Hi, the regional education authority is putting its robotics lessons out to tender again, and I want us in with a mecanum wheel robot car chassis, ready to drive. Think 2,000 a year. The pupils build their own projects on top, up to 3 kg, and program it themselves. They should also be able to swap the wheels around and compare what each arrangement does. It runs indoors on hard floors at 0.8 m/s or better with the full load, and gets up the schools' 1 in 12 access ramps. They will ram it into walls and hold the wheels still, and that mustn't break or burn anything.

It has to live in the schools' drawers, 350 x 230 mm with 75 mm of height, and weigh no more than 1.8 kg with its battery. They already stock protected 11.1 V, 2.6 Ah packs of three 18650 cells (70 x 56 x 19 mm, 150 g, 10 A, with a 10k thermistor and a three-pole JST VH plug), and one charge should last an hour of driving. Charging is from their old 19 V laptop supplies with the 5.5 x 2.5 mm plug. The lessons use an Arduino Nano, so its USB socket must be reachable without taking the car apart, and they add their own radio module. On top they need places for a standard servo (20 x 40 mm body, screws on 48 x 10 mm) and a micro servo (12 x 22.5 mm body, screws 28 mm apart). Facing forward goes a pair of 17 mm round lamps or sensors, 35 mm apart.

The tender scores repair: a worn or broken part, down to a single motor or running surface, must be changeable at school with hand tools. Price decides the rest. We have to bid about 120 euros, so parts and assembly should stay under 70.

---

**What the ramp asks of the wheels**

I allow 1.5 kg for the car, so with 3 kg on top it weighs 4.5 kg, or 44 N: 11 N on each wheel. Without springs an uneven floor can leave two diagonal wheels carrying everything, so each wheel must stand 22 N. A 1 in 12 ramp takes 44/12 = 3.7 N of push. I add 3% of the weight, 1.3 N, for rolling drag, which is my assumption, and get 5.0 N.

How that push is shared depends on the wheel arrangement. Pupils are to compare arrangements, so every wheel must fit every shaft. I deliver the car with the two wheels of an axle alike, left-handed in front and right-handed behind. Driving, sliding sideways and turning are still independent. Exchanging the two right wheels then gives the usual X, with the diagonals alike, and the class can measure the difference.

The delivered arrangement has a price. Driving straight, the front axle also pushes sideways one way and the rear axle the other, and wheel thrust has to cancel that couple. With half the track at 81 mm and half the wheelbase at 101.5 mm, the levers are 182.5 mm for the left pair and 20.5 mm for the right. The right pair therefore gives 1.13 times the push, and the left pair holds back with 0.13. On the ramp each right wheel needs 1.13 x 5.0 / 2 x 0.030 = 0.085 N m. In the X each wheel would need 0.038 N m.

A brushed 33 mm spur gearmotor, by estimate 0.1 N m rated and 0.4 N m stalled, with 350 rpm at 12 V, should cover this. Encoders would help the pupils' programs, but four of them work against the 70 euros, so I leave them out.

The wheel is 60 mm across. At 80 mm the right pair would push with only 2 x 0.1/0.040 / 1.13 = 4.4 N, short of the ramp. At 48 mm the motor's underside would sit 7.5 mm up. Take off a 1 mm gap, the 1.5 mm floor and a 1 mm battery strap, and 4.0 mm is left, while the crest of the ramp rises 203/4/12 = 4.2 mm between the axles. With 60 mm there are 10 mm under the straps and 11 mm elsewhere.

**Two motors end to end**

Opposite motors lie on one line. Two 42 mm motors in 102 mm between the walls leave 18 mm for their rear bearings, tags and leads. Outside each wall come 1 mm of air, a 12 mm coupling, a 30 mm wheel and a 9 mm cap, so the car is 210 mm wide. Without the cap, three nuts and 7 mm of bolt end would turn with the wheel, just where pupils will grab it. One smooth round cap covers all three, and its plug, 0.06 mm larger than the core's bore, is pressed in. The cap is PA6, since soft TPU would grip only weakly at that fit. Lengthwise, the 64 mm board, the 70 mm pack with its stops and some room for leads lie between the front and rear motors, which sets the 203 mm wheelbase.

The obvious body is one folded channel, but the second motor wouldn't go in straight. It is 62.5 mm long over shaft and tags, and the first leaves 54.5 mm free, so it would have to be tilted in past the first one's tags and leads. So the walls are separate flat plates that take their motors first and then join a floor tray. That suits repair too: a wall comes off with its two motors.

It also helps the rigid chassis stand level. Under each axle a notch in the wall sits on a tongue of the tray's flat floor. Notch and axle hole are cut in the same sheet, so no bend lies between them. The wall screws have wide holes and only clamp.

The body's sheet is aluminium 5052, 1.5 mm for deck and tray and 2 mm for the walls. It weighs about 0.47 kg. Steel of the same thickness would weigh 1.4 kg and put the car well over 1.8 kg, and steel half as thick couldn't hold the deck's flush countersinks, which are 1 mm deep. At 2,000 a year I laser-cut and fold, which needs no press tools for these long pieces, and one flat wall serves both sides.

The walls' noses stand 12 mm ahead of the front wheels, so a head-on hit lands on them and not on rollers. Bare, their 2 mm edges could meet an ankle or a finger with 4.5 kg behind them, so both noses wear a glued rubber edging, 6 mm wide and with 2 mm of rubber ahead of the sheet. So does the deck's 1.5 mm rear edge, which leads when the car backs up; there it is 5.5 mm wide. Payload on the deck's middle crosses 102 mm between the walls. On two 40 mm strips beside the servo opening, 30 N gives 30 x 102/4 / 30 = 26 MPa; 5052-H32 yields at about 190 MPa.

**Rollers inside a 60 mm circle**

Each wheel has eight rollers, 11.5 mm across and 30 mm long, at 45 degrees, whose barrels nearly close the circle. They hang between lugs bent out of two 1 mm aluminium plates. Moulded plastic halves would be cheap, but a 3 mm lug would push the corners of the roller's nut past the tread. With 1 mm lugs the nuts stay half a millimetre inside. At 16,000 plates a year a stamping die is worthwhile, one for each hand. The inner and outer plate of a wheel are the same piece turned over.

A roller is TPU moulded on a brass tube, which runs on a 2.5 mm steel pin. At 22 N the pin sees 22 x 31.1/4 / 1.53 = 112 MPa, of about 300 MPa for cold-drawn C10C. Its shank passes through both lugs and the M2 nut tightens on the shoulder, so no one can pinch a roller by overtightening.

A turned core spaces the plates, and a dowel lines up their lugs. Three M3 bolts tie plates and core to a turned coupling, and a set screw bears on the flat of the 4 mm shaft. The wheel overhangs: where the shaft's flat begins, 11 N x 26 mm / 5.1 mm³ gives 56 MPa, and twice that on two wheels. At the limit of grip a roller also pushes 18 N along its own axis, or 13 N sideways and 13 N lengthwise at the rim: √((22 x 26 + 13 x 30)² + (13 x 26)²) / 5.1 = 200 MPa. Each turn reverses this and the flat's end is a notch, so the shaft's fatigue must be worked out once the maker names its grade, and the bushes will wear faster under full load.

**Current, and pupils who hold the wheels**

Four stalled motors draw 4 x 1.8 = 7.2 A, within the pack's 10 A and the 10 A fuse. Sudden reversing could draw more, so the board limits the sum to 7.9 A. Each motor has a resettable fuse meant to trip on a stall. The board is to carry the Nano, the drivers and the charger; only seven sockets are in the model yet. USB enters through a port in the left wall, and the radio's lead through the same port on the right. Switch and charge socket sit in the tray's rear panel. The battery plug has three poles and fits no other socket. No cable crosses a moving joint.

**Putting it together and taking it apart**

Motors and edging go on the walls. The walls are set down on the tray's tongues on a flat plate and screwed tight. Then come clips, board, pack and plugs, the deck with its edging and four screws, and last the wheels. With its wheel off the shaft, a roller changes with its pin and nut. For a motor, the deck and one wall come off, then the wheel and two screws.

**Against the brief**

- Drawer: met, 316 x 210 x 70 mm over edging and wheel caps, of 350 x 230 x 75.
- Mass: met, about 1.6 of 1.8 kg piece by piece, 0.1 kg over my allowance.
- Payload of 3 kg: met for deck and pins by calculation; shaft and wheel lugs to be worked out, then tested with the bushes.
- Speed: 1.02 m/s unloaded at 11.1 V, about 0.96 m/s loaded with my drag figure; to be tested.
- Ramp: 0.085 of 0.1 N m, or 0.087 with the car at 1.6 kg, so if both estimates hold, it clears with little to spare as delivered and easily in the X; to be tested, once the maker confirms the torque.
- An hour's driving: 2.6 Ah / (4 x 0.5 A + 0.07 A) = 75 minutes at rated load, without the pupils' servos and lamps; to be tested.
- Stalls and knocks: to be tested, also sideways, where the wheel caps hit first and push on the gearboxes. The fuses' trip time must first be worked out against the motors' heating.
- Servos, lamps or sensors, pack and laptop plug: met, with openings of 20.5 x 40.5 and 13.5 x 23 mm, screws as asked, 17.5 mm lamp holes, 74 mm between the pack's stops and a 5.5 x 2.5 mm socket.
- USB and radio module: the 14 x 12 mm ports are there, but the Nano and the radio's socket must still be placed on the board, as must the drivers and the charger.
- Wheel swapping and repair with hand tools: met. Motor, switch and charge socket have soldered leads, and soldering is more than hand tools, so these spares come with leads and plug fitted, at a slightly higher price.
- Price: not costed; quotes must show under 70 euros before we bid. Motors without encoders, stamped wheel plates and one wall for both sides serve it.

Weak spots are the missing suspension, the tight half millimetre at the roller nuts, which keeps the car on hard floors, and weak turning as delivered: the wheels work on an 81 mm lever, against 182.5 mm in the X. Squash and wear of the tyres eat into the half millimetre, so their hardness and wear limit must still be set.

design.py (build123d, millimetres) builds the pieces and their assembly, and ends with product, the parts list, where each made piece names the folder of its shop programs. Its other words: bodies: what moves as one, the first standing still; joins: how the copies of a body hold; joints: a tree, each at 0 in the pose drawn; holds_by: the pair that keeps a setting, or hand, or load; rolls: how it runs on the floor; cables: drawn only; order: each copy with the way it comes from, and how far; show: about six seconds of the product at work; along: threaded on before the wire is fixed; in_place: wound, tied or threaded where it sits; carries: the load of its use; yearly: how many are made in a year; spec: the ratings, loads, sizes and flows of such a product; drives: what moves each axis; tools: tool points with their payload. Part 1 of 2:

FILE: design.py
"""Four-wheel mecanum chassis: a folded aluminium body, four gearmotors and four 60 mm wheels of eight rollers each.
x runs across, y from the front flange to the rear, z up from the floor. Left and right are as seen from the front."""
import math

from build123d import *


# Layout
WHEEL_R = 30
TRACK = 162
FRONT_AXLE, REAR_AXLE = 26, 229
DECK_TOP = 68
BODY_W = 106
BELLY = 11  # underside of tray and walls
SHEET, BEND_R = 1.5, 1.5  # deck and tray
BEND_OUT = SHEET + BEND_R
K_FACTOR = 0.38  # where a bend's neutral layer lies
M3_CLEAR, M3_WIDE, M4_CLEAR = 3.4, 3.6, 4.3  # ISO 273; the wide hole is for screws that cross a bend

# Deck; a slot is (x of its middle, y, length), and stands on both sides, as does a hole (x, y, diameter)
DECK_L = 298
DECK_CLIP = (4, 5)  # rear corners, across and along
DECK_SLOT_W, NOTCH_W = M3_CLEAR, 3
DECK_SLOTS = [(29.5, 42.5, 30), (29, 137, 11), (16.5, 224.5, 12), (29.5, 261, 30)]
DECK_HOLES = [(5, 45, M3_CLEAR), (12, 164.5, M4_CLEAR), (6.5, 235, M3_CLEAR)]
SERVO_Y, SERVO_CUT, SERVO_HOLES, SERVO_NOTCHES = 113.5, (20.5, 40.5), (10, 48), 49.5  # standard hobby servo, screws on 48 x 10
MICRO_Y, MICRO_CUT, MICRO_NOTCHES = 207, (13.5, 23), 31.5  # micro servo, screws 28 apart
WINDOW_AT, WINDOW = (22.5, 209.5), (13, 8)
CUT_R = 0.5  # corners of the openings
FLANGE_W, FLANGE_DEPTH = 99, 33
RELIEF_W, RELIEF_L = 1.5, 4.5  # slits beside the flange's bend
EYE_X, EYE_DOWN, EYE_D = 17.5, 15.5, 17.5  # the two holes in the front flange
TAB_W, TAB_DEPTH, TAB_CORNER = 16, 14, 3
TAB_YS = (TAB_W / 2, DECK_L - DECK_CLIP[1] - TAB_W / 2)
TAB_SCREW_DOWN, TAB_HOLE, TAB_SINK = 8.5, 3.5, 5.6  # flush M2.5 screws

# Side wall
WALL_T = 2
WALL_IN = BODY_W / 2 - WALL_T
WALL_TOP = DECK_TOP - SHEET
WALL_END = DECK_L - DECK_CLIP[1]
NOSE_TOP_Y, NOSE_Y, NOSE_Z, NOSE_R = -6, -14.5, 37, 3
CHIN_Y = NOSE_Y + NOSE_Z - BELLY  # the nose's lower edge runs back at 45 degrees
EDGING_T, EDGING_DEPTH = 2, 4.5  # rubber U on both noses and on the deck's rear edge; its legs stop short of deck and walls
WALL_SCREW_YS, WALL_SCREW_Z = (59, 169, 273), WHEEL_R
CLINCH_D, CLINCH_H, CLINCH_SHANK, CLINCH_SHANK_L = 6.3, 1.5, 4.2, 0.9
# The deck's nuts are self-clinching standoffs, pressed in from inside: their screws pull the heads into the wall
DECK_NUT_L, DECK_NUT_EDGE = 3, 0.2
TAB_PLAY = 0.3  # a side, so that the deck drops on; the tabs spring in by this as their screws are tightened
DECK_W = 2 * (WALL_IN + DECK_NUT_L + TAB_PLAY - BEND_R)
# Under each axle a notch of the wall sits on a tongue of the tray's floor: this sets the four axles level
TONGUE_W, TONGUE_PLAY, TONGUE_LEAD = 12, 0.15, 0.5
PORT_Y, PORT_Z, PORT = 71, 26.5, (14, 12)  # through wall and tray: left for a straight USB mini-B plug (10.6 x 8.5), right for the radio's lead

# Floor tray
TRAY_W = 2 * (WALL_IN - BEND_OUT)
FLOOR_TOP = BELLY + SHEET
LIP_ANGLE, LIP_L = 45, 10.5
TRAY_FRONT = CHIN_Y + BEND_OUT * math.tan(math.radians(LIP_ANGLE / 2))
TRAY_REAR = WALL_END - BEND_OUT
RAILS, RAIL_H = [(48, 207), (254, 287)], 26  # side flanges from and to; they stop short of the motors
PANEL_H = 54  # rear panel
PANEL_HOLE_X, PANEL_HOLE_Z, PANEL_HOLE_D = 18.5, 39.5, 5
HATCH_Y, HATCH = 275.5, (76, 15)  # opening behind the rear motors

# Snap-in rocker switch 21 x 15 and M12 barrel socket for a 5.5 x 2.5 plug, both in the rear panel
SWITCH_Z, SWITCH_CUT, SWITCH_RIM, SWITCH_DEPTH = 52, (19.2, 13), (21, 15, 2), 12.5
SWITCH_PIVOT, SWITCH_TILT, SWITCH_TABS, SWITCH_TAB = 1, 10, (0, 7), (0.8, 4.8, 7.5)
JACK_Z, JACK_D, JACK_FLATS, JACK_L, JACK_FLANGE_D, JACK_FLANGE_H = 28, 12, 11, 14, 13.8, 2
JACK_MOUTH, JACK_DEEP, JACK_PIN, JACK_TAGS, JACK_TAG = 6.3, 10, 2.45, (0, -4, 4), (2.2, 0.4, 4.5)
JACK_NUT, JACK_NUT_H = 14, 4.3

MOTOR_D, GEARBOX_L, CAN_D, MOTOR_L = 33, 19, 32, 42
MOTOR_SCREWS = 23  # two M3 threads, this far apart
BOSS_D, BOSS_H = 9, 2.4
SHAFT_D, SHAFT_FLAT, SHAFT_L, SHAFT_IN = 4, 3.5, 15, 6
TAG_AT, TAG_W, TAG_T, TAG_L = 9.5, 3.5, 0.5, 5.5

# Roller
ROLLERS, ROLLER_ANGLE = 8, 45
ROLLER_D, ROLLER_L = 11.5, 30
ROLLER_RING = WHEEL_R - ROLLER_D / 2
ROLLER_END_D = 7.3  # with this the eight barrels lie on the wheel's circle
ROLLER_EDGE_R = 0.5  # clears the lugs' bends
TUBE_D, TUBE_BORE, TUBE_EDGE = 5, 2.6, 0.2  # the brass tube is the roller's core and its bearing
TUBE_PROUD = 0.3  # its ends stand out of the tyre and take the thrust
TUBE_L = ROLLER_L + 2 * TUBE_PROUD
GROOVE_D, GROOVE_W, GROOVE_PITCH = 4.4, 2, 18  # two grooves key the tyre to its tube
END_PLAY = 0.5
LUG_SPAN = TUBE_L + END_PLAY  # between a roller's two lugs
PIN_D, PIN_THREAD_D, PIN_THREAD = 2.5, 2, 3  # a shoulder pin with an M2 end
PIN_NECK_D, PIN_NECK_L = 1.4, 0.5  # a short relief (DIN 76 B) lets the nut reach the shoulder
PIN_HEAD_D, PIN_HEAD_H, PIN_KEY, PIN_KEY_DEPTH = 4, 1.7, 1.5, 1.1

# Wheel
CORE_D, CORE_L = 30, 28
CORE_BORE, SPIGOT_D, SPIGOT_H = 12, 14.95, 0.9
BOLTS, BOLT_CIRCLE, BOLT_HOLE, BOLT_L = 3, 22, 3.2, 40
PLATE_T, PLATE_BEND_R, PLATE_BORE = 1, 1, 15
DOWEL_AT, DOWEL_D = -12, 3  # one ISO 2338 dowel through the core clocks both plates, and lets them on one way only
DOWEL_HOLE, DOWEL_SUNK = DOWEL_D + 0.05, 0.1  # it stops short of the coupling's flange
WHEEL_W = CORE_L + 2 * PLATE_T
LUG_W, LUG_HOLE, LUG_GAP, LUG_RELIEF = 5, PIN_D + 0.1, 2, 1.8
PIN_SHANK = LUG_SPAN + 2 * PLATE_T  # through both lugs: the nut is tightened on its end, and can't pinch the roller
BLADE_HEEL, BLADE_CREST, BLADE_R, GAP_R = 12.5, 3.5, 5, 0.9
SLANT = math.sin(math.radians(ROLLER_ANGLE))
SETBACK = PLATE_BEND_R * math.tan(math.radians(ROLLER_ANGLE / 2))
LUG_ROOT = LUG_SPAN / 2 / SLANT - CORE_L / 2 - SETBACK  # from the roller's middle, along the rim, to the start of the bend
LUG_REACH = CORE_L / 2 / SLANT - LUG_SPAN / 2 - SETBACK  # from the end of the bend to the hole
HUB_D, HUB_L, HUB_FLANGE_T = 12, 9, 3
PILOT_D, PILOT_L = CORE_BORE - 0.05, 3
GRUB_Z, GRUB_ANGLES, GRUB_L = -HUB_FLANGE_T - HUB_L / 2, (120, 300), 4  # the first bears on the shaft's flat
LEAD_IN = 0.3
CAP_D, CAP_T, CAP_PLUG = 33, 1.5, 8  # one cap over a wheel's three nuts and bolt ends
CAP_PLUG_D = CORE_BORE + 0.06  # press fit
CAP_H = BOLT_L - WHEEL_W - HUB_FLANGE_T + 0.5 + CAP_T

CELL_D, CELL_PITCH, PACK_L = 18.5, 18.4, 70  # three 18650 cells in a sleeve
PACK_X, PACK_Y = 4.5, 161
PACK_W = 2 * CELL_PITCH + CELL_D
PAD, PAD_Z = (24, 2, 9), 21.5  # foam at each end of the pack, 3 thick and drawn squeezed
STOP_W, STOP_H, STOP_GAP = 28, 16, 2  # two tabs of the tray stop the pack lengthwise; each is cut free by a gap
STOP_FOOT = PACK_L / 2 + PAD[1] - BEND_R  # from the pack's middle to the start of a tab's bend
STOP_BLANK = STOP_H - BEND_OUT + math.pi / 2 * (BEND_R + K_FACTOR * SHEET)
STRAP_W, STRAP_T, STRAP_PITCH, STRAP_SLOT = 12, 1, 36, (3, 14)
BOARD, BOARD_T, BOARD_Y, BOARD_R = (84, 64), 1.6, 86, 3
BOARD_HOLES, BOARD_HOLE_D, STANDOFF_L = (76, 56), 3.2, 8
BOARD_TOP = BELLY + STANDOFF_L + BOARD_T
# A row is the distance from a socket's middle to its pins
XH = dict(poles=2, pitch=2.5, size=(7.4, 5.8, 7), row=0.5, mated=9.8, pin=0.9, hole=1)  # JST XH, 3 A
VH = dict(poles=2, pitch=3.96, size=(9.8, 9.7, 11), row=0.35, mated=16.5, pin=1.6, hole=1.7, peg=(-3.48, 3.4))  # JST VH, shrouded, 10 A
VH3 = dict(VH, poles=3, size=(13.8, 9.7, 11), peg=(-5.46, 3.4))
PH = dict(poles=2, pitch=2, size=(5.9, 4.5, 6), row=0.35, mated=8, pin=0.7, hole=0.75)  # JST PH, 2 A
BATTERY_PINS, CHARGE_PINS = ("thermistor", "minus", "plus"), ("minus", "plus")  # from pin 1 on, for the leads and the board alike
PEG_D, PEG_HOLE = 1.3, 1.45
SOCKET_WALL, SOCKET_FLOOR, PLUG_PLAY, BARB = 0.8, 1.5, 0.1, 0.45
MOTOR_SOCKETS = {"front left": (-13, 25), "front right": (1, 25), "rear right": (15, 25), "rear left": (-27, 25)}  # on the board
BATTERY_SOCKET, SWITCH_SOCKET, CHARGE_HEADER = (35, -16), (35, 11), (-37.5, 13)
LANE_X, CLIP_Y, CLIP, CLIP_TUNNEL = 41, 161, (12, 12, 8), (9, 5)  # the leads run along the tray's corners
THIN_WIRE, THICK_WIRE = 1.5, 2  # 24 and 18 AWG

# Each wheel: name, side, axle, hand (1 right, -1 left), angle at which it stands.
# The front pair is left-handed and the rear pair right-handed. With a = TRACK / 2 and b = half the wheelbase the rims run at
# vy - vx - w (b +- a) in front and vy + vx - w (b +- a) behind: all three motions are free; sideways, axle turns against axle.
# Any wheel fits any shaft, so exchanging the two right wheels gives the X pattern.
WHEELS = [("front left", -1, FRONT_AXLE, -1, -88), ("front right", 1, FRONT_AXLE, -1, -35), ("rear right", 1, REAR_AXLE, 1, 92), ("rear left", -1, REAR_AXLE, 1, 4)]

SIDES = (-1, 1)
UP, DOWN = (Align.CENTER, Align.CENTER, Align.MIN), (Align.CENTER, Align.CENTER, Align.MAX)


def bend_section(thickness, radius, angle, leg):
    """A sheet that comes along x, between y = 0 and its thickness, turns toward +y and runs on for leg."""
    with BuildSketch() as section:
        with BuildLine():
            inner = CenterArc((0, thickness + radius), radius, -90, angle)
            outer = CenterArc((0, thickness + radius), radius + thickness, -90, angle)
            run = (outer % 1) * leg
            Line(inner @ 0, outer @ 0)
            Polyline(inner @ 1, inner @ 1 + run, outer @ 1 + run, outer @ 1)
        make_face()
    return section.sketch


def bend_plane(at, out, rise):
    """The plane of a bend's section: it leaves the sheet at `at` along `out`, and turns up (1) or down (-1)."""
    return Plane(at, x_dir=out, z_dir=Vector(out).cross(Vector(0, 0, rise)))


def both_sides(x, *rest):
    return [(side * x, *rest) for side in SIDES]


def deck_openings():
    with BuildSketch() as openings:
        for x, y, length in DECK_SLOTS:
            with Locations(*both_sides(x, y)):
                SlotOverall(length, DECK_SLOT_W)
        for x, y, d in DECK_HOLES:
            with Locations(*both_sides(x, y)):
                Circle(d / 2)
        with Locations((0, SERVO_Y)):
            RectangleRounded(*SERVO_CUT, CUT_R)
            SlotOverall(SERVO_NOTCHES, NOTCH_W, rotation=90)
            with GridLocations(*SERVO_HOLES, 2, 2):
                Circle(M3_CLEAR / 2)
        with Locations((0, MICRO_Y)):
            RectangleRounded(*MICRO_CUT, CUT_R)
            SlotOverall(MICRO_NOTCHES, NOTCH_W, rotation=90)
        with Locations(*both_sides(*WINDOW_AT)):
            RectangleRounded(*WINDOW, CUT_R)
    return openings.sketch


def deck_outline():
    """The flat top, up to where its five bends begin."""
    half = [(FLANGE_W / 2, BEND_OUT), (FLANGE_W / 2 + RELIEF_W, BEND_OUT), (FLANGE_W / 2 + RELIEF_W, 0), (DECK_W / 2, 0), (DECK_W / 2, WALL_END), (DECK_W / 2 - DECK_CLIP[0], DECK_L)]
    with BuildSketch() as outline:
        Polygon(*half, *[(-x, y) for x, y in reversed(half)], align=None)
        with Locations(*both_sides((FLANGE_W + RELIEF_W) / 2, 0)):
            SlotOverall(2 * RELIEF_L, RELIEF_W, rotation=90, mode=Mode.SUBTRACT)
    return outline.sketch


def make_deck():
    """Its underside lies on z = 0."""
    with BuildPart() as deck:
        extrude(deck_outline(), amount=SHEET)
        extrude(deck_openings(), amount=SHEET, mode=Mode.SUBTRACT)
        extrude(bend_plane((0, BEND_OUT, SHEET), (0, -1, 0), -1) * bend_section(SHEET, BEND_R, 90, FLANGE_DEPTH - BEND_OUT), amount=FLANGE_W / 2, both=True)
        for side in SIDES:
            for y in TAB_YS:
                extrude(bend_plane((side * DECK_W / 2, y, SHEET), (side, 0, 0), -1) * bend_section(SHEET, BEND_R, 90, TAB_DEPTH - BEND_OUT), amount=TAB_W / 2, both=True)
        fillet(deck.edges().filter_by(Axis.X).filter_by_position(Axis.Z, SHEET - TAB_DEPTH - 0.1, SHEET - TAB_DEPTH + 0.1), TAB_CORNER)
        with BuildSketch(Plane.XZ):
            with Locations(*both_sides(EYE_X, SHEET - EYE_DOWN)):
                Circle(EYE_D / 2)
        extrude(amount=-SHEET, mode=Mode.SUBTRACT)
        with Locations(*[Plane((side * (DECK_W / 2 + BEND_OUT), y, SHEET - TAB_SCREW_DOWN), z_dir=(side, 0, 0)) for side in SIDES for y in TAB_YS]):
            CounterSinkHole(TAB_HOLE / 2, TAB_SINK / 2, SHEET, 90)
    return deck.part


def wall_profile():
    """Seen from the right: the chassis' y along x, its z along y."""
    with BuildSketch() as profile:
        Polygon((NOSE_Y, NOSE_Z), (CHIN_Y, BELLY), (WALL_END, BELLY), (WALL_END, WALL_TOP), (NOSE_TOP_Y, WALL_TOP), align=None)
        fillet(profile.vertices(), NOSE_R)
        with Locations(*[(y, BELLY) for y in (FRONT_AXLE, REAR_AXLE)]):
            Rectangle(TONGUE_W + 2 * TONGUE_PLAY, 2 * SHEET, mode=Mode.SUBTRACT)
        chamfer(profile.vertices().group_by(Axis.Y)[0].sort_by(Axis.X)[1:-1], TONGUE_LEAD)
        with Locations((PORT_Y, PORT_Z)):
            RectangleRounded(*PORT, WALL_T, mode=Mode.SUBTRACT)
        with Locations(*[(y, WHEEL_R) for y in (FRONT_AXLE, REAR_AXLE)]):
            Circle(BOSS_D / 2 + 0.1, mode=Mode.SUBTRACT)
            with GridLocations(MOTOR_SCREWS, 0, 2, 1):
                Circle(M3_CLEAR / 2, mode=Mode.SUBTRACT)
        with Locations(*[(y, WALL_SCREW_Z) for y in WALL_SCREW_YS]):
            Circle(M3_WIDE / 2, mode=Mode.SUBTRACT)
        with Locations(*[(y, DECK_TOP - TAB_SCREW_DOWN) for y in TAB_YS]):
            Circle(CLINCH_SHANK / 2, mode=Mode.SUBTRACT)
    return profile.sketch


def make_side_wall():
    with BuildPart() as wall:
        extrude(wall_profile(), amount=WALL_T)
    return wall.part


def nose_line(out):
    """The nose's edge, moved out by that much: its top, tip and foot in the wall's coordinates."""
    lean = (NOSE_TOP_Y - NOSE_Y) / (WALL_TOP - NOSE_Z)
    front, chin = out * math.hypot(1, lean), out * math.sqrt(2)
    drop = (chin - front) / (1 + lean)
    return [(NOSE_TOP_Y - front, WALL_TOP), (NOSE_Y + drop - chin, NOSE_Z - drop), (CHIN_Y - chin, BELLY)]


def nose_band(out, depth):
    with BuildSketch() as band:
        Polygon(*nose_line(out), *reversed(nose_line(-depth)), align=None)
        fillet(band.vertices().group_by(Axis.X)[0], NOSE_R + out)
    return band.sketch


def make_nose_edging():
    """The middle of the wall's sheet lies on z = 0."""
    with BuildPart() as edging:
        extrude(nose_band(EDGING_T, EDGING_DEPTH), amount=WALL_T / 2 + EDGING_T, both=True)
        extrude(nose_band(0, EDGING_DEPTH + 1), amount=WALL_T / 2, both=True, mode=Mode.SUBTRACT)
    return edging.part


def make_deck_edging():
    """The deck's rear edge lies on y = 0 and its underside on z = 0. The ends shield the deck's clipped corners."""
    with BuildPart() as edging:
        with Locations((0, EDGING_T, SHEET / 2)):
            Box(BODY_W, EDGING_T + EDGING_DEPTH, SHEET + 2 * EDGING_T, align=(Align.CENTER, Align.MAX, Align.CENTER))
        with Locations((0, 0, SHEET / 2)):
            Box(BODY_W, 2 * EDGING_DEPTH, SHEET, align=(Align.CENTER, Align.MAX, Align.CENTER), mode=Mode.SUBTRACT)
    return edging.part


def tray_openings():
    with BuildSketch() as openings:
        with Locations((0, HATCH_Y)):
            RectangleRounded(*HATCH, 3)
        with Locations((0, BOARD_Y)):
            with GridLocations(*BOARD_HOLES, 2, 2):
                Circle(CLINCH_SHANK / 2)
        with Locations((PACK_X, PACK_Y)):
            with GridLocations(PACK_W + STRAP_SLOT[0], STRAP_PITCH, 2, 2):
                RectangleRounded(*STRAP_SLOT, CUT_R)
        for end in SIDES:  # the windows out of which the pack's stops are bent, with a relief on both sides of each bend
            with Locations(Pos(PACK_X, PACK_Y) * Rot(0, 0, 90 - 90 * end) * Pos(0, STOP_FOOT)):
                Rectangle(STOP_W + 2 * STOP_GAP, STOP_BLANK + STOP_GAP, align=(Align.CENTER, Align.MIN))
                with GridLocations(STOP_W + STOP_GAP, 0, 2, 1):
                    SlotOverall(2 * STOP_GAP, STOP_GAP, rotation=90)
    return openings.sketch


def tray_tongues():
    with BuildSketch() as tongues:
        with Locations((0, FRONT_AXLE), (0, REAR_AXLE)):
            RectangleRounded(BODY_W, TONGUE_W, TONGUE_LEAD)
    return tongues.sketch


def panel_openings():
    """The rear panel's cut-outs: x across, y the height above the floor."""
    with BuildSketch() as openings:
        with Locations(*both_sides(PANEL_HOLE_X, PANEL_HOLE_Z)):
            Circle(PANEL_HOLE_D / 2)
        with Locations((0, JACK_Z)):
            Circle(JACK_D / 2 + 0.1)
            with GridLocations(0, JACK_FLATS + 2.2, 1, 2):
                Rectangle(JACK_D, 2, mode=Mode.SUBTRACT)  # two flats keep the socket from turning
        with Locations((0, SWITCH_Z)):
            Rectangle(*SWITCH_CUT)
    return openings.sketch


def make_floor_tray():
    """Its underside lies on z = 0."""
    with BuildPart() as tray:
        with Locations((0, (TRAY_FRONT + TRAY_REAR) / 2)):
            Box(TRAY_W, TRAY_REAR - TRAY_FRONT, SHEET, align=UP)
        extrude(tray_tongues(), amount=SHEET)
        extrude(tray_openings(), amount=SHEET, mode=Mode.SUBTRACT)
        for end in SIDES:
            extrude(bend_plane((PACK_X, PACK_Y + end * STOP_FOOT, 0), (0, end, 0), 1) * bend_section(SHEET, BEND_R, 90, STOP_H - BEND_OUT), amount=STOP_W / 2, both=True)
        fillet(tray.edges().filter_by(Axis.Y).group_by(Axis.Z)[-1], TAB_CORNER)
        extrude(bend_plane((0, TRAY_FRONT, 0), (0, -1, 0), 1) * bend_section(SHEET, BEND_R, LIP_ANGLE, LIP_L), amount=TRAY_W / 2, both=True)
        extrude(bend_plane((0, TRAY_REAR, 0), (0, 1, 0), 1) * bend_section(SHEET, BEND_R, 90, PANEL_H - BEND_OUT), amount=TRAY_W / 2, both=True)
        for side in SIDES:
            for start, end in RAILS:
                extrude(bend_plane((side * TRAY_W / 2, (start + end) / 2, 0), (side, 0, 0), 1) * bend_section(SHEET, BEND_R, 90, RAIL_H - BEND_OUT), amount=(end - start) / 2, both=True)
        fillet(tray.edges().filter_by(Axis.X).filter_by_position(Axis.Z, RAIL_H - 0.1, RAIL_H + 0.1), TAB_CORNER)
        fillet(tray.edges().filter_by(Axis.Y).group_by(Axis.Z)[-1], TAB_CORNER)
        with BuildSketch(Plane.YZ):
            with Locations(*[(y, WALL_SCREW_Z - BELLY) for y in WALL_SCREW_YS]):
                Circle(CLINCH_SHANK / 2)
            with Locations((PORT_Y, PORT_Z - BELLY)):
                RectangleRounded(*PORT, WALL_T)
        extrude(amount=WALL_IN, both=True, mode=Mode.SUBTRACT)
        extrude(Plane((0, WALL_END, -BELLY), x_dir=(1, 0, 0), z_dir=(0, -1, 0)) * panel_openings(), amount=SHEET, mode=Mode.SUBTRACT)
    return tray.part


def blade_corners():
    """One blade of a wheel plate, up to the start of its lug's bend: x along the radius, y along the rim."""
    outer, inner = ROLLER_RING + LUG_W / 2, ROLLER_RING - LUG_W / 2
    gap = inner - LUG_GAP
    return [(outer, BLADE_CREST, BLADE_R), (outer, LUG_ROOT, 0), (inner, LUG_ROOT, 0), (inner, LUG_ROOT - LUG_RELIEF, GAP_R), (gap, LUG_ROOT - LUG_RELIEF, GAP_R), (gap, BLADE_HEEL, BLADE_R)]


def wheel_plate():
    """The left-hand plate: its outer face lies on z = 0, and the lugs rise toward the rollers."""
    roller = Pos(ROLLER_RING, 0, WHEEL_W / 2) * Rot(ROLLER_ANGLE, 0, 0)
    with BuildPart() as lug:
        extrude(bend_plane((ROLLER_RING, LUG_ROOT, 0), (0, 1, 0), 1) * bend_section(PLATE_T, PLATE_BEND_R, ROLLER_ANGLE, LUG_REACH), amount=LUG_W / 2, both=True)
        with BuildSketch(Plane(roller).offset(-LUG_SPAN / 2)):
            Circle(LUG_W / 2)
        extrude(amount=-PLATE_T)
        with Locations(roller):
            Cylinder(LUG_HOLE / 2, WHEEL_R, align=DOWN, mode=Mode.SUBTRACT)
    with BuildPart() as plate:
        with BuildSketch() as disc:
            Polygon(*[Vector(x, y).rotate(Axis.Z, k * 360 / ROLLERS) for k in range(ROLLERS) for x, y, _ in blade_corners()], align=None)
            for x, y, radius in blade_corners():
                if radius:
                    fillet(disc.vertices().filter_by(lambda v: abs(math.hypot(v.X, v.Y) - math.hypot(x, y)) < 1e-4), radius)
            Circle(PLATE_BORE / 2, mode=Mode.SUBTRACT)
            with PolarLocations(BOLT_CIRCLE / 2, BOLTS):
                Circle(BOLT_HOLE / 2, mode=Mode.SUBTRACT)
            with Locations((DOWEL_AT, 0)):
                Circle(DOWEL_HOLE / 2, mode=Mode.SUBTRACT)
        extrude(amount=PLATE_T)
        with PolarLocations(0, ROLLERS):
            add(lug.part)
    return plate.part


def make_left_wheel_plate():
    return wheel_plate()


def make_right_wheel_plate():
    with BuildPart() as plate:
        add(wheel_plate())
        mirror(about=Plane.XZ, mode=Mode.REPLACE)
    return plate.part


def make_wheel_core():
    with BuildPart() as core:
        Cylinder(CORE_D / 2, CORE_L)
        Cylinder(SPIGOT_D / 2, CORE_L + 2 * SPIGOT_H)  # centres the plates
        Hole(CORE_BORE / 2)
        rims = core.edges().filter_by(GeomType.CIRCLE)
        chamfer(rims.group_by(Axis.Z)[0] + rims.group_by(Axis.Z)[-1] + rims.group_by(SortBy.RADIUS)[-1], LEAD_IN)
        with PolarLocations(BOLT_CIRCLE / 2, BOLTS):
            Hole(M3_CLEAR / 2)
        with Locations((DOWEL_AT, 0)):
            Hole(DOWEL_D / 2)  # H7
        with Locations((DOWEL_AT, 0, CORE_L / 2)):
            Cone(DOWEL_D / 2, DOWEL_D / 2 + LEAD_IN, LEAD_IN, align=DOWN, mode=Mode.SUBTRACT)
    return core.part


def make_wheel_dowel():
    with BuildPart() as dowel:
        Cylinder(DOWEL_D / 2, WHEEL_W, align=UP)
        chamfer(dowel.edges().filter_by(GeomType.CIRCLE), LEAD_IN)
    return dowel.part


def make_coupling():
    """The flange's face toward the wheel lies on z = 0, the hub below it."""
    with BuildPart() as coupling:
        Cylinder(CORE_D / 2, HUB_FLANGE_T, align=DOWN)
        Cylinder(HUB_D / 2, HUB_FLANGE_T + HUB_L, align=DOWN)
        Cylinder(PILOT_D / 2, PILOT_L, align=UP)
        Hole(SHAFT_D / 2)
        rims = coupling.edges().filter_by(GeomType.CIRCLE)
        chamfer(rims.group_by(Axis.Z)[0] + rims.group_by(Axis.Z)[-1] + rims.group_by(SortBy.RADIUS)[-1], LEAD_IN)
        with PolarLocations(BOLT_CIRCLE / 2, BOLTS):
            Hole(M3_CLEAR / 2)
        with Locations(*[Rot(0, 0, a) * Pos(0, 0, GRUB_Z) * Rot(0, 90, 0) for a in GRUB_ANGLES]):
            Cylinder(1.5, HUB_D, align=UP, mode=Mode.SUBTRACT)  # M3
    return coupling.part


def make_wheel_cap():
    """Its rim seats on the wheel's outer face, at z = 0."""
    with BuildPart() as cap:
        Cylinder(CAP_D / 2, CAP_H, align=UP)
        fillet(cap.edges().group_by(Axis.Z)[-1], 2)
        Cylinder(CAP_D / 2 - CAP_T, CAP_H - CAP_T, align=UP, mode=Mode.SUBTRACT)
        with Locations((0, 0, -CAP_PLUG)):
            Cylinder(CAP_PLUG_D / 2, CAP_PLUG + CAP_H - CAP_T, align=UP)
            Cylinder(CORE_BORE / 2 - CAP_T, CAP_PLUG + CAP_H - CAP_T, align=UP, mode=Mode.SUBTRACT)
        chamfer(cap.edges().group_by(Axis.Z)[0], LEAD_IN)
    return cap.part


def make_roller_tyre():
    with BuildPart() as tyre:
        with BuildSketch(Plane.XZ) as section:
            with BuildLine():
                barrel = ThreePointArc((ROLLER_END_D / 2, -ROLLER_L / 2), (ROLLER_D / 2, 0), (ROLLER_END_D / 2, ROLLER_L / 2))
                Polyline(barrel @ 1, (TUBE_D / 2, ROLLER_L / 2), (TUBE_D / 2, -ROLLER_L / 2), barrel @ 0)
            make_face()
            fillet(section.vertices().group_by(Axis.X)[-1], ROLLER_EDGE_R)
            with Locations(((TUBE_D + GROOVE_D) / 4, 0)):
                with GridLocations(0, GROOVE_PITCH, 1, 2):
                    Rectangle((TUBE_D - GROOVE_D) / 2, GROOVE_W)
        revolve(axis=Axis.Z)
    return tyre.part


def make_roller_tube():
    with BuildPart() as tube:
        Cylinder(TUBE_D / 2, TUBE_L)
        Hole(TUBE_BORE / 2)
        chamfer(tube.edges().filter_by(GeomType.CIRCLE).group_by(SortBy.RADIUS)[0], LEAD_IN)
        chamfer(tube.edges().filter_by(GeomType.CIRCLE).group_by(SortBy.RADIUS)[-1], TUBE_EDGE)
        with BuildSketch(Plane.XZ):
            with Locations((TUBE_D / 2, 0)):
                with GridLocations(0, GROOVE_PITCH, 1, 2):
                    Rectangle(TUBE_D - GROOVE_D, GROOVE_W)
        revolve(axis=Axis.Z, mode=Mode.SUBTRACT)
    return tube.part


def make_roller_pin():
    """The head bears on z = 0."""
    with BuildPart() as pin:
        Cylinder(PIN_HEAD_D / 2, PIN_HEAD_H, align=UP)
        fillet(pin.edges().group_by(Axis.Z)[-1], LEAD_IN)
        Cylinder(PIN_D / 2, PIN_SHANK, align=DOWN)
        with Locations((0, 0, -PIN_SHANK)):
            Cylinder(PIN_NECK_D / 2, PIN_NECK_L, align=DOWN)
        with Locations((0, 0, -PIN_SHANK - PIN_NECK_L)):
            Cylinder(PIN_THREAD_D / 2, PIN_THREAD - PIN_NECK_L, align=DOWN)
        chamfer(pin.edges().group_by(Axis.Z)[0], LEAD_IN)
        with BuildSketch(Plane.XY.offset(PIN_HEAD_H)):
            RegularPolygon(PIN_KEY / 2, 6, major_radius=False)
        extrude(amount=-PIN_KEY_DEPTH, mode=Mode.SUBTRACT)
    return pin.part


def socket_screw(d, length, head_d, head_h, key, key_depth):
    with BuildPart() as screw:
        Cylinder(head_d / 2, head_h, align=UP)
        fillet(screw.edges().group_by(Axis.Z)[-1], d / 8)
        Cylinder(d / 2, length, align=DOWN)
        chamfer(screw.edges().group_by(Axis.Z)[0], d / 8)
        with BuildSketch(Plane.XY.offset(head_h)):
            RegularPolygon(key / 2, 6, major_radius=False)
        extrude(amount=-key_depth, mode=Mode.SUBTRACT)
    return screw.part


def m3_screw(length):
    return socket_screw(3, length, 5.5, 3, 2.5, 1.65)


def hex_nut(d, flats, height, collar=0):
    with BuildPart() as nut:
        Cylinder(flats * 0.58, height, align=UP)
        chamfer(nut.edges().filter_by(GeomType.CIRCLE), flats * 0.07)
        with BuildSketch():
            RegularPolygon(flats / 2, 6, major_radius=False)
        extrude(amount=height, mode=Mode.INTERSECT)
        if collar:  # a lock nut's, round its nylon ring
            with Locations((0, 0, height)):
                Cone(flats * 0.475, flats * 0.4, collar, align=UP)
        Hole(d / 2)
    return nut.part


def make_deck_screw():
    with BuildPart() as screw:
        Cone(1.25, TAB_SINK / 2, TAB_SINK / 2 - 1.25, align=DOWN)
        Cylinder(1.25, 5, align=DOWN)
        with BuildSketch():
            RegularPolygon(0.75, 6, major_radius=False)
        extrude(amount=-1.1, mode=Mode.SUBTRACT)
    return screw.part


def make_set_screw():
    with BuildPart() as screw:
        Cylinder(1.5, GRUB_L, align=DOWN)
        chamfer(screw.edges().group_by(Axis.Z)[0], 0.35)
        with BuildSketch():
            RegularPolygon(0.75, 6, major_radius=False)
        extrude(amount=-1.5, mode=Mode.SUBTRACT)
    return screw.part


def make_tray_nut():
    with BuildPart() as nut:
        Cylinder(CLINCH_D / 2, CLINCH_H, align=UP)
        Cylinder(CLINCH_SHANK / 2, CLINCH_SHANK_L, align=DOWN)
        Hole(1.5)
    return nut.part


def make_deck_nut():
    """Its head lies flush in the wall's inner face, at z = 0."""
    with BuildPart() as nut:
        Cylinder(CLINCH_SHANK / 2, DECK_NUT_L, align=UP)
        chamfer(nut.edges().group_by(Axis.Z)[-1], DECK_NUT_EDGE)
        Hole(1.25)
    return nut.part


def make_gearmotor_case():
    """The gearbox's face lies on z = 0 and the shaft points to +z."""
    with BuildPart() as case:
        Cylinder(CAN_D / 2, MOTOR_L, align=DOWN)
        fillet(case.edges().group_by(Axis.Z)[0], 1)
        Cylinder(MOTOR_D / 2, GEARBOX_L, align=DOWN)
        chamfer(case.edges().group_by(Axis.Z)[-1].sort_by(SortBy.LENGTH)[-1], 0.5)
        Cylinder(BOSS_D / 2, BOSS_H, align=UP)  # holds the output bush
        with Locations((0, 0, -MOTOR_L)):
            Cylinder(4.5, 2, align=DOWN)  # the rotor's rear bearing
        with Locations((0, 0, -SHAFT_IN)):
            Cylinder(SHAFT_D / 2 + 0.02, SHAFT_L, align=UP, mode=Mode.SUBTRACT)
        with GridLocations(0, MOTOR_SCREWS, 1, 2):
            Cylinder(1.5, 4.5, align=DOWN, mode=Mode.SUBTRACT)
    return case.part


def make_gearmotor_shaft():
    collar = TRACK / 2 - WHEEL_W / 2 - HUB_FLANGE_T - HUB_L - WALL_IN
    with BuildPart() as shaft:
        with Locations((0, 0, 0.1 - SHAFT_IN)):
            Cylinder(SHAFT_D / 2 - 0.015, SHAFT_L + SHAFT_IN - 0.1, align=UP)
        chamfer(shaft.edges().group_by(Axis.Z)[-1], LEAD_IN)
        with Locations((0, 0, collar)):
            Cylinder(3.5, collar - BOSS_H - 0.1, align=DOWN)
        with Locations((SHAFT_FLAT - SHAFT_D / 2, 0, collar + 1)):
            Box(SHAFT_D, SHAFT_D, SHAFT_L, align=(Align.MIN, Align.CENTER, Align.MIN), mode=Mode.SUBTRACT)
    return shaft.part


def make_gearmotor_tag():
    with BuildPart() as tag:
        with BuildSketch(Plane.YZ):
            with Locations((0, -TAG_L / 2)):
                Rectangle(TAG_W, TAG_L)
        extrude(amount=TAG_T / 2, both=True)
        fillet(tag.edges().filter_by(Axis.X).group_by(Axis.Z)[0], 0.45 * TAG_W)
        with Locations(Pos(0, 0, -0.6 * TAG_L) * Rot(0, 90, 0)):
            Hole(0.6)
    return tag.part


def make_standoff():
    with BuildPart() as standoff:
        Cylinder(CLINCH_SHANK / 2, STANDOFF_L, align=UP)
        Hole(1.5)
    return standoff.part


def make_driver_board():
    with BuildPart() as board:
        with BuildSketch():
            RectangleRounded(*BOARD, BOARD_R)
            with GridLocations(*BOARD_HOLES, 2, 2):
                Circle(BOARD_HOLE_D / 2, mode=Mode.SUBTRACT)
            for kind, places in ((XH, motor_rows), (VH3, [battery_row]), (VH, [switch_row]), (PH, [charge_row])):
                with Locations(*places):
                    with GridLocations(kind["pitch"], 0, kind["poles"], 1):
                        Circle(kind["hole"] / 2, mode=Mode.SUBTRACT)
            with Locations(battery_row * Pos(*VH3["peg"]), switch_row * Pos(*VH["peg"])):
                Circle(PEG_HOLE / 2, mode=Mode.SUBTRACT)
        extrude(amount=BOARD_T)
    return board.part


def wire_socket(kind):
    # Housing and pins are one solid
    length, width, height = kind["size"]
    with BuildPart() as socket:
        Box(length, width, height, align=UP)
        with Locations((0, 0, SOCKET_FLOOR)):
            Box(length - 2 * SOCKET_WALL, width - 2 * SOCKET_WALL, height, align=UP, mode=Mode.SUBTRACT)
        with Locations((0, -width / 2, SOCKET_FLOOR)):
            Box(1.4, width, height, align=UP, mode=Mode.SUBTRACT)  # the key's slot
        with Locations((0, width / 2, height - 3.5)):
            Box(2.4, width, 2.1, align=UP, mode=Mode.SUBTRACT)  # the barb's window
        with Locations((0, kind["row"], -BOARD_T - 1.5)):
            with GridLocations(kind["pitch"], 0, kind["poles"], 1):
                Cylinder(kind["pin"] / 2, BOARD_T + height, align=UP)
            if "peg" in kind:
                with Locations((*kind["peg"], 1)):
                    Cylinder(PEG_D / 2, BOARD_T + 0.5, align=UP)
    return socket.part


def wire_plug(kind):
    """In its socket's coordinates."""
    length, width, height = kind["size"]
    room = 2 * (SOCKET_WALL + PLUG_PLAY)
    face = (width - room) / 2
    with BuildPart() as plug:
        with Locations((0, 0, SOCKET_FLOOR)):
            Box(length - room, width - room, kind["mated"] - SOCKET_FLOOR, align=UP)
            chamfer(plug.edges().group_by(Axis.Z)[0], LEAD_IN)
        with Locations((0, kind["row"], SOCKET_FLOOR)):
            with GridLocations(kind["pitch"], 0, kind["poles"], 1):
                Cylinder(kind["pin"] / 2, height - 2, align=UP, mode=Mode.SUBTRACT)
        with Locations((0, -face, SOCKET_FLOOR + 1)):
            Box(1.2, room / 2, height - 2, align=UP)  # key
        with BuildSketch(Plane.YZ):
            Polygon((face, height - 3.4), (face + BARB, height - 1.8), (face, height - 1.4), align=None)
        extrude(amount=1, both=True)
    return plug.part


def make_battery():
    # Three cells, protection board and sleeve are one solid
    with BuildPart() as pack:
        with BuildSketch(Plane.XZ):
            with Locations((0, CELL_D / 2)):
                with GridLocations(CELL_PITCH, 0, 3, 1):
                    Circle(CELL_D / 2)
                Rectangle(2 * CELL_PITCH, CELL_D / 2)
        extrude(amount=PACK_L / 2, both=True)
    return pack.part


def make_battery_strap():
    """Round the pack, through two slots and under the tray, whose underside is z = 0."""
    with BuildPart() as strap:
        with BuildSketch(Plane.XZ) as loop:
            for grow, mode in ((STRAP_T, Mode.ADD), (0, Mode.SUBTRACT)):
                with Locations((0, SHEET + CELL_D / 2)):
                    SlotOverall(PACK_W + 2 * grow, CELL_D + 2 * grow, mode=mode)
                with Locations((0, -grow)):
                    Rectangle(PACK_W + 2 * grow, SHEET + CELL_D / 2 + grow, align=(Align.CENTER, Align.MIN), mode=mode)
            fillet(loop.vertices().group_by(Axis.Y)[0], STRAP_T)
        extrude(amount=STRAP_W / 2, both=True)
    return strap.part


def make_battery_pad():
    with BuildPart() as pad:
        Box(*PAD)
    return pad.part


def make_cable_clip():
    with BuildPart() as clip:
        Box(*CLIP, align=UP)
        fillet(clip.edges().filter_by(Axis.Y).group_by(Axis.Z)[-1], 2)
        with Locations((0, 0, 1.5)):
            Box(CLIP_TUNNEL[0], CLIP[1], CLIP_TUNNEL[1], align=UP, mode=Mode.SUBTRACT)
            Box(1, CLIP[1], CLIP[2], align=UP, mode=Mode.SUBTRACT)  # the leads are pressed in here
    return clip.part


def make_switch_housing():
    """The rim seats on the panel at z = 0."""
    length, width = SWITCH_CUT
    with BuildPart() as housing:
        Box(*SWITCH_RIM, align=UP)
        fillet(housing.edges().filter_by(Axis.Z), 1)
        chamfer(housing.faces().sort_by(Axis.Z)[-1].edges(), 0.5)
        Box(length - 0.3, width - 0.3, SWITCH_DEPTH, align=DOWN)
        with BuildSketch(Plane.XZ):  # snap wedges
            Polygon((length / 2 - 0.2, -0.8), (length / 2 + 0.55, -2.9), (length / 2 - 0.2, -0.65 * SWITCH_DEPTH), align=None)
            mirror(about=Plane.YZ)
        extrude(amount=0.22 * width, both=True)
        with Locations((0, 0, -4.6)):
            Box(length - 2.3, width - 1.7, length, align=UP, mode=Mode.SUBTRACT)
        with Locations((0, 0, SWITCH_PIVOT)):
            Cylinder(0.65, width - 0.8, rotation=(90, 0, 0), mode=Mode.SUBTRACT)
        with Locations(*[(x, 0, -SWITCH_DEPTH) for x in SWITCH_TABS]):
            Box(*SWITCH_TAB, align=DOWN)
        with Locations(*[(x, 0, -SWITCH_DEPTH - 0.6 * SWITCH_TAB[2]) for x in SWITCH_TABS]):
            Cylinder(SWITCH_TAB[1] / 7, 2, rotation=(0, 90, 0), mode=Mode.SUBTRACT)
    return housing.part


def make_switch_rocker():
    """In its housing's coordinates, switched off."""
    r, slope, top = SWITCH_CUT[0] / 2 - 1.3, math.tan(math.radians(SWITCH_TILT)), SWITCH_PIVOT + 0.3
    with BuildPart() as level:
        with BuildSketch(Plane.XZ):
            Circle(r)
            Polygon((0, top), (r, top + r * slope), (r, -2), (-r, -2), (-r, top + r * slope), align=None, mode=Mode.INTERSECT)
        extrude(amount=SWITCH_CUT[1] / 2 - 1, both=True)
        Cylinder(0.6, SWITCH_CUT[1] - 0.9, rotation=(90, 0, 0))
        with BuildSketch(Plane(Location((0.55 * r, 0, top + 0.55 * r * slope), (0, -SWITCH_TILT, 0)))):
            Rectangle(r * 0.4, 0.6)  # on
        extrude(amount=-0.2, mode=Mode.SUBTRACT)
        with BuildSketch(Plane(Location((-0.55 * r, 0, top + 0.55 * r * slope), (0, SWITCH_TILT, 0)))):
            Circle(r * 0.2)  # off
            Circle(r * 0.2 - 0.5, mode=Mode.SUBTRACT)
        extrude(amount=-0.2, mode=Mode.SUBTRACT)
    with BuildPart() as rocker:
        with Locations(Location((0, 0, SWITCH_PIVOT), (0, -SWITCH_TILT, 0))):
            add(level.part)
    return rocker.part


def make_charge_socket():
    """The flange seats on the panel at z = 0."""
    with BuildPart() as socket:
        Cylinder(JACK_D / 2, JACK_L, align=DOWN)
        Box(JACK_D, JACK_FLATS, 2 * JACK_L, mode=Mode.INTERSECT)
        Cylinder(JACK_FLANGE_D / 2, JACK_FLANGE_H, align=UP)
        chamfer(socket.edges().group_by(Axis.Z)[-1], 0.5)
        with Locations((0, 0, JACK_FLANGE_H)):
            Cylinder(JACK_MOUTH / 2, JACK_DEEP, align=DOWN, mode=Mode.SUBTRACT)
    return socket.part


def make_charge_contacts():
    with BuildPart() as contacts:
        with Locations((0, 0, JACK_FLANGE_H - JACK_DEEP)):
            Cylinder(JACK_PIN / 2, JACK_DEEP - 1, align=UP)
        fillet(contacts.edges().group_by(Axis.Z)[-1], 0.3 * JACK_PIN)
        with Locations(*[(0, y, -JACK_L) for y in JACK_TAGS]):
            Box(*JACK_TAG, align=DOWN)
        with Locations((0, 0, -JACK_L - 0.65 * JACK_TAG[2])):
            Cylinder(0.28 * JACK_TAG[0], JACK_D, rotation=(90, 0, 0), mode=Mode.SUBTRACT)
    return contacts.part


def make_charge_socket_nut():
    with BuildPart() as nut:
        with BuildSketch():
            RegularPolygon(JACK_NUT / 2, 6, major_radius=False)
            Circle(JACK_D / 2, mode=Mode.SUBTRACT)
        extrude(amount=-JACK_NUT_H)
    return nut.part


def outward(side, x, y, z):
    """A place at the distance x from the middle, with its z pointing out of that side and its x up."""
    return Location(Plane((side * x, y, z), x_dir=(0, 0, 1), z_dir=(side, 0, 0)))

FLIP = Rot(180, 0, 0)
motors = [outward(side, WALL_IN, y, WHEEL_R) for _, side, y, _, _ in WHEELS]
shafts = [motor * Rot(0, 0, w[4] + GRUB_ANGLES[0]) for motor, w in zip(motors, WHEELS)]
wheels = [outward(side, TRACK / 2, y, WHEEL_R) * Rot(0, 0, turn) for _, side, y, _, turn in WHEELS]
plates = {hand: [wheel * face * Pos(0, 0, -WHEEL_W / 2) for wheel, w in zip(wheels, WHEELS) if w[3] == hand for face in (Rot(0, 0, 0), FLIP)] for hand in SIDES}
couplings = [wheel * Pos(0, 0, -WHEEL_W / 2) for wheel in wheels]
bolts = [wheel * Rot(0, 0, k * 360 / BOLTS) * Pos(BOLT_CIRCLE / 2, 0, 0) for wheel in wheels for k in range(BOLTS)]
grubs = [coupling * Rot(0, 0, a) * Pos(tip + GRUB_L, 0, GRUB_Z) * Rot(0, 90, 0) for coupling in couplings for a, tip in zip(GRUB_ANGLES, (SHAFT_FLAT - SHAFT_D / 2, SHAFT_D / 2 - 0.015))]
rollers = [wheel * Rot(0, 0, k * 360 / ROLLERS) * Pos(ROLLER_RING, 0, 0) * Rot(90 - 90 * side - hand * ROLLER_ANGLE, 0, 0) for wheel, (_, side, _, hand, _) in zip(wheels, WHEELS) for k in range(ROLLERS)]
wall_screws = [outward(side, BODY_W / 2, y, WALL_SCREW_Z) for side in SIDES for y in WALL_SCREW_YS]
deck_nuts = [outward(side, WALL_IN, y, DECK_TOP - TAB_SCREW_DOWN) for side in SIDES for y in TAB_YS]
board_posts = [Pos(0, BOARD_Y, BELLY) * place for place in GridLocations(*BOARD_HOLES, 2, 2)]
motor_rows = [Pos(*at) for at in MOTOR_SOCKETS.values()]
battery_row, switch_row, charge_row = [Pos(*at) * Rot(0, 0, 90) for at in (BATTERY_SOCKET, SWITCH_SOCKET, CHARGE_HEADER)]
on_board = Pos(0, BOARD_Y, BOARD_TOP)
motor_sockets = [on_board * row * Pos(0, -XH["row"]) for row in motor_rows]
battery_socket, power_socket = [on_board * row * Pos(0, -VH["row"]) for row in (battery_row, switch_row)]
charge_header = on_board * charge_row * Pos(0, -PH["row"])
switch, jack = [Location(Plane((0, WALL_END, z), x_dir=(-1, 0, 0), z_dir=(0, 1, 0))) for z in (SWITCH_Z, JACK_Z)]

if __name__ == "__main__":
    wall, case, shaft, tag = make_side_wall(), make_gearmotor_case(), make_gearmotor_shaft(), make_gearmotor_tag()
    left_plate, right_plate, core, coupling = make_left_wheel_plate(), make_right_wheel_plate(), make_wheel_core(), make_coupling()
    tyre, tube, pin, dowel = make_roller_tyre(), make_roller_tube(), make_roller_pin(), make_wheel_dowel()
    roller_nut, wheel_nut, wheel_bolt, grub = hex_nut(2, 4, 1.6), hex_nut(3, 5.5, 2.4, 1.6), m3_screw(BOLT_L), make_set_screw()
    motor_screw, wall_screw, deck_screw, tray_nut, deck_nut = m3_screw(5), m3_screw(6), make_deck_screw(), make_tray_nut(), make_deck_nut()
    standoff, strap, pad, clip = make_standoff(), make_battery_strap(), make_battery_pad(), make_cable_clip()
    motor_socket, motor_plug = wire_socket(XH), wire_plug(XH)
    nose_edging, wheel_cap = make_nose_edging(), make_wheel_cap()
    assembly = Compound(children=[
        Pos(0, 0, BELLY) * make_floor_tray(),  # Floor tray-1
        Pos(0, 0, WALL_TOP) * make_deck(),  # Deck-1
        *[Location(Plane.YZ.offset(x)) * wall for x in (-BODY_W / 2, WALL_IN)],  # Side wall
        *[Location(Plane.YZ.offset(side * (WALL_IN + WALL_T / 2))) * nose_edging for side in SIDES],  # Nose edging
        Pos(0, DECK_L, WALL_TOP) * make_deck_edging(),  # Deck edging-1
        *[place * wall_screw for place in wall_screws],  # Wall screw
        *[place * Pos(0, 0, -WALL_T - SHEET) * FLIP * tray_nut for place in wall_screws],  # Tray nut
        *[place * deck_nut for place in deck_nuts],  # Deck nut
        *[place * Pos(0, 0, DECK_NUT_L + TAB_PLAY + SHEET) * deck_screw for place in deck_nuts],  # Deck screw
        *[place * case for place in motors],  # Gearmotor case
        *[place * shaft for place in shafts],  # Gearmotor shaft
        *[place * Pos(end * TAG_AT, 0, -MOTOR_L) * tag for place in motors for end in SIDES],  # Gearmotor tag
        *[place * Pos(0, end * MOTOR_SCREWS / 2, WALL_T) * motor_screw for place in motors for end in SIDES],  # Motor screw
        *[place * coupling for place in couplings],  # Coupling
        *[place * grub for place in grubs],  # Set screw
        *[place * core for place in wheels],  # Wheel core
        *[place * Pos(DOWEL_AT, 0, DOWEL_SUNK - WHEEL_W / 2) * dowel for place in wheels],  # Wheel dowel
        *[place * left_plate for place in plates[-1]],  # Left wheel plate
        *[place * right_plate for place in plates[1]],  # Right wheel plate
        *[place * Pos(0, 0, -WHEEL_W / 2 - HUB_FLANGE_T) * FLIP * wheel_bolt for place in bolts],  # Wheel bolt
        *[place * Pos(0, 0, WHEEL_W / 2) * wheel_nut for place in bolts],  # Wheel nut
        *[place * Pos(0, 0, WHEEL_W / 2) * wheel_cap for place in wheels],  # Wheel cap
        *[place * tyre for place in rollers],  # Roller tyre
        *[place * tube for place in rollers],  # Roller tube
        *[place * Pos(0, 0, LUG_SPAN / 2 + PLATE_T) * pin for place in rollers],  # Roller pin
        *[place * FLIP * Pos(0, 0, LUG_SPAN / 2 + PLATE_T) * Rot(0, 0, 30) * roller_nut for place in rollers],  # Roller nut
        *[place * standoff for place in board_posts],  # Standoff
        Pos(0, BOARD_Y, BELLY + STANDOFF_L) * make_driver_board(),  # Driver board-1
        *[place * Pos(0, 0, STANDOFF_L + BOARD_T) * wall_screw for place in board_posts],  # Board screw
        *[place * motor_socket for place in motor_sockets],  # Motor socket
        *[place * motor_plug for place in motor_sockets],  # Motor plug
        battery_socket * wire_socket(VH3),  # Battery socket-1
        battery_socket * wire_plug(VH3),  # Battery plug-1
        power_socket * wire_socket(VH),  # Power socket-1
        power_socket * wire_plug(VH),  # Power plug-1
        charge_header * wire_socket(PH),  # Charge header-1
        charge_header * wire_plug(PH),  # Charge plug-1
        Pos(PACK_X, PACK_Y, FLOOR_TOP) * make_battery(),  # Battery-1
        *[Pos(PACK_X, PACK_Y + end * STRAP_PITCH / 2, BELLY) * strap for end in SIDES],  # Battery strap
        *[Pos(PACK_X, PACK_Y + end * (PACK_L + PAD[1]) / 2, PAD_Z) * pad for end in SIDES],  # Battery pad
        *[Pos(side * LANE_X, CLIP_Y, FLOOR_TOP) * clip for side in SIDES],  # Cable clip
        switch * make_switch_housing(),  # Switch housing-1
        switch * make_switch_rocker(),  # Switch rocker-1
        jack * make_charge_socket(),  # Charge socket-1
        jack * make_charge_contacts(),  # Charge contacts-1
        jack * Pos(0, 0, -SHEET) * make_charge_socket_nut(),  # Charge socket nut-1
    ])


def copies(piece, group=0, count=1):
    """The names of that group of `count` copies."""
    return [f"{piece}-{group * count + k + 1}" for k in range(count)]


def point(place, *at):
    return list((place * Pos(*at)).position) if at else list(place.position)


def axis(place, way=1):
    return list(Plane(place).z_dir * way)


def put(names, way, travel):
    return {"put": names, "from": way, "travel": travel}


def on_wheel(piece, w):
    return copies(piece, w, ROLLERS)


def wheel_plates(w):
    hand = WHEELS[w][3]
    return copies("Right wheel plate" if hand > 0 else "Left wheel plate", sum(other[3] == hand for other in WHEELS[:w]), 2)


def roller_steps(r):
    """A roller is laid between its lugs; the pin's thin end then leads it through lug, tube and lug."""
    place = rollers[r]
    moulded = put(copies("Roller tyre", r), axis(place), 35)  # it is injection-moulded round the tube, not pushed on
    return [{"group": f"roller {r + 1}", "steps": [{"put": copies("Roller tube", r)}, moulded]}, put([f"@roller {r + 1}"], list(Plane(place).x_dir), 20),
            put(copies("Roller pin", r), axis(place), 45), put(copies("Roller nut", r), axis(place, -1), 12)]


def wheel_steps(w):
    out, back, (inner, outer) = axis(wheels[w]), axis(wheels[w], -1), wheel_plates(w)
    built = [{"put": copies("Wheel core", w)}, put(copies("Wheel dowel", w), out, 35), put([inner], back, 12), put([outer], out, 12),
             put(copies("Coupling", w), back, 10), put(copies("Wheel bolt", w, BOLTS), back, 55), put(copies("Wheel nut", w, BOLTS), out, 12), put(copies("Wheel cap", w), out, 20)]
    built += [step for k in range(ROLLERS) for step in roller_steps(w * ROLLERS + k)]
    return [{"group": WHEELS[w][0], "steps": built}, put([f"@{WHEELS[w][0]}"], out, 20), *[put(copies("Set screw", g), axis(grubs[g]), 10) for g in (2 * w, 2 * w + 1)]]


def wall_steps(n):
    """The tray lies on a flat plate; the wall comes in from the side, and is set down on its tongues before it is screwed tight."""
    out, back = [SIDES[n], 0, 0], [-SIDES[n], 0, 0]
    built = [{"put": copies("Side wall", n)}, put(copies("Deck nut", n, 2), back, 5)]
    for w in (w for w, wheel in enumerate(WHEELS) if wheel[1] == SIDES[n]):
        built += [put(copies("Gearmotor case", w) + copies("Gearmotor shaft", w) + copies("Gearmotor tag", w, 2), back, 20), put(copies("Motor screw", w, 2), out, 10)]
    built.append(put(copies("Nose edging", n), AHEAD, 15))
    return [{"group": f"wall {n + 1}", "steps": built}, {"put": [f"@wall {n + 1}"], "path": [[0, 0, 2], [60 * SIDES[n], 0, 0]]}, put(copies("Wall screw", n, 3), out, 10)]


def lead(d, colour, *through):
    """A wire on the frame, through (place, direction) pairs."""
    return {"d": d, "finish": f"{colour} plastic", "through": [["frame", list(at), list(way)] for at, way in through]}


def plug_exit(socket, kind, pin):
    """Where the wire of that pin, counted from 0, leaves the plug."""
    return point(socket, (pin - (kind["poles"] - 1) / 2) * kind["pitch"], kind["row"], kind["mated"]), ABOVE


def motor_lead(w, pole):
    """From the motor's plug to its upper (1) or lower (-1) tag."""
    _, side, axle, _, _ = WHEELS[w]
    start = plug_exit(motor_sockets[w], XH, pole > 0)
    x, y, z = start[0]
    tag_x, tag_z = side * (WALL_IN - MOTOR_L - 0.6 * TAG_L), WHEEL_R + pole * TAG_AT
    if axle == FRONT_AXLE:
        way = [((x, y - 11, z + 11), AHEAD), ((tag_x + pole, 66, z + 11), AHEAD), ((tag_x, axle + TAG_W / 2, tag_z), AHEAD)]
    else:
        lane = side * (LANE_X - 2.5) + pole
        way = [((side * 31, y + 3 - side * pole, z + 9 - side * pole / 2), (side, 0.5, 0)), ((lane, y + 16, z), (0, 1, -1)), ((lane, CLIP_Y - 15, LANE_Z), BEHIND), ((lane, CLIP_Y + 28, LANE_Z), BEHIND),
               ((side * 22, 204 + side * pole, WHEEL_R - 2 + pole * 5), (-side, 0, 0.3)), ((tag_x, axle - 9, tag_z), BEHIND), ((tag_x, axle - TAG_W / 2, tag_z), BEHIND)]
    return lead(THIN_WIRE, COLOURS[POLES[pole]], start, *way)


def battery_lead(name):
    """From the plug over the board to the pack's end, beside its stop."""
    pin = BATTERY_PINS.index(name)
    start = plug_exit(battery_socket, VH3, pin)
    x, y, z = start[0]
    cell, face = PACK_X + CELL_PITCH + 2.4 * pin - 1, PACK_Y - PACK_L / 2
    way = [((cell + 6, y + 12, z + 13 - pin), (-0.6, 1, 0)), ((cell, face - 15, z + 10.5), BEHIND), ((cell, face - 5.5, z - 4), BELOW), ((cell, face, FLOOR_TOP + CELL_D / 2), BEHIND)]
    return lead(THIN_WIRE if name == "thermistor" else THICK_WIRE, COLOURS[name], start, *way)


def switch_lead(pole):
    start = plug_exit(power_socket, VH, pole > 0)
    x, y, z = start[0]
    lane = LANE_X + 1.9 - 1.1 * pole
    return lead(THICK_WIRE, "red", start, (((x + lane) / 2, y + 11, z + 10), (0.3, 1, 0)), ((lane, CLIP_Y - 12, LANE_Z), BEHIND), ((lane, CLIP_Y + 12, LANE_Z), BEHIND),
                ((lane, REAR_AXLE - 10, SWITCH_Z), BEHIND), ((22, 253 - 1.5 * pole, SWITCH_Z), (-1, 0.4, 0)), (point(switch, SWITCH_TABS[pole > 0], 0, -SWITCH_DEPTH - SWITCH_TAB[2]), BEHIND))


def charge_lead(pole):
    start = plug_exit(charge_header, PH, CHARGE_PINS.index(POLES[pole]))
    x, y, z = start[0]
    lane = 1.1 * pole - LANE_X - 2.1
    return lead(THIN_WIRE, COLOURS[POLES[pole]], start, ((lane - 1, y + 12, z + 9), (-0.2, 1, 0)), ((lane, CLIP_Y - 15, LANE_Z), BEHIND), ((lane, CLIP_Y + 12, LANE_Z), BEHIND),
                ((lane, REAR_AXLE - 10, SWITCH_Z - 2), BEHIND), ((-22, 255 - 1.5 * pole, SWITCH_Z - 9), (1, 0.3, -0.6)), (point(jack, 0, JACK_TAGS[pole < 0], -JACK_L - JACK_TAG[2]), BEHIND))


ABOVE, BELOW, AHEAD, BEHIND = [0, 0, 1], [0, 0, -1], [0, -1, 0], [0, 1, 0]
POLES, COLOURS, LANE_Z = {1: "plus", -1: "minus"}, {"plus": "red", "minus": "black", "thermistor": "yellow"}, FLOOR_TOP + 4
ALL_WHEELS, ALL_ROLLERS = range(len(WHEELS)), range(len(rollers))
SOCKETS = copies("Motor socket", 0, 4) + ["Battery socket-1", "Power socket-1", "Charge header-1"]
PLUGS = copies("Motor plug", 0, 4) + ["Battery plug-1", "Power plug-1", "Charge plug-1"]
BLACK = "#44484c anodised"
GEARMOTOR = "gear motor 33GB-520, spur gearbox 30:1, 6 to 12 V, 350 rpm, 0.1 N m, 1.8 A stalled"
SWITCH = "rectangular rocker switch 21 x 15, cut-out 19.2 x 13, 1-pole, 10 A"
JACK = "DC barrel socket, panel 5.5 x 2.5, M12, 24 V 5 A"

product = {
    "name": "Mecanum wheel robot car chassis",
    "yearly": 2000,
    "pieces": {
        "Deck": {"folder": "deck", "material": "aluminium 5052-H32", "finish": BLACK},
        "Side wall": {"folder": "side_wall", "material": "aluminium 5052-H32", "finish": BLACK},
        "Floor tray": {"folder": "floor_tray", "material": "aluminium 5052-H32", "finish": BLACK},
        "Coupling": {"folder": "coupling", "material": "aluminium 6061-T6", "finish": "aluminium"},
        "Wheel core": {"folder": "wheel_core", "material": "aluminium 6061-T6", "finish": "aluminium"},
        "Left wheel plate": {"folder": "left_wheel_plate", "material": "aluminium 5052-H32", "finish": "aluminium"},
        "Right wheel plate": {"folder": "right_wheel_plate", "material": "aluminium 5052-H32", "finish": "aluminium"},
        "Roller tyre": {"folder": "roller_tyre", "material": "TPU", "finish": "black rubber"},
        "Roller tube": {"folder": "roller_tube", "material": "brass C360", "finish": "brass"},
        "Roller pin": {"folder": "roller_pin", "material": "cold-heading steel C10C", "finish": "nickel",
                       "threads": [{"male": True, "d": PIN_THREAD_D, "pitch": 0.4, "from": [0, 0, -PIN_SHANK - PIN_NECK_L], "to": [0, 0, -PIN_SHANK - PIN_THREAD]}]},
        "Driver board": {"folder": "driver_board", "material": "FR4", "finish": "black plastic"},
        "Wheel cap": {"folder": "wheel_cap", "material": "PA6", "finish": "black plastic"},
        "Gearmotor case": {"bought": GEARMOTOR, "material": "steel", "finish": "steel", "grams": 97,
                           "threads": [{"male": False, "d": 3, "pitch": 0.5, "from": [0, end * MOTOR_SCREWS / 2, 0], "to": [0, end * MOTOR_SCREWS / 2, -4]} for end in SIDES]},
        "Gearmotor shaft": {"bought": GEARMOTOR, "material": "steel", "finish": "steel", "grams": 2},
        "Gearmotor tag": {"bought": GEARMOTOR, "material": "brass", "finish": "brass", "grams": 0.07},
        "Motor screw": {"bought": "ISO4762 M3x5", "finish": "blackened steel"},
        "Wall screw": {"bought": "ISO4762 M3x6", "finish": "nickel"},
        "Board screw": {"bought": "ISO4762 M3x6", "finish": "nickel"},
        "Deck screw": {"bought": "ISO10642 M2.5x5", "finish": "blackened steel"},
        "Tray nut": {"bought": "CLINCH M3"},
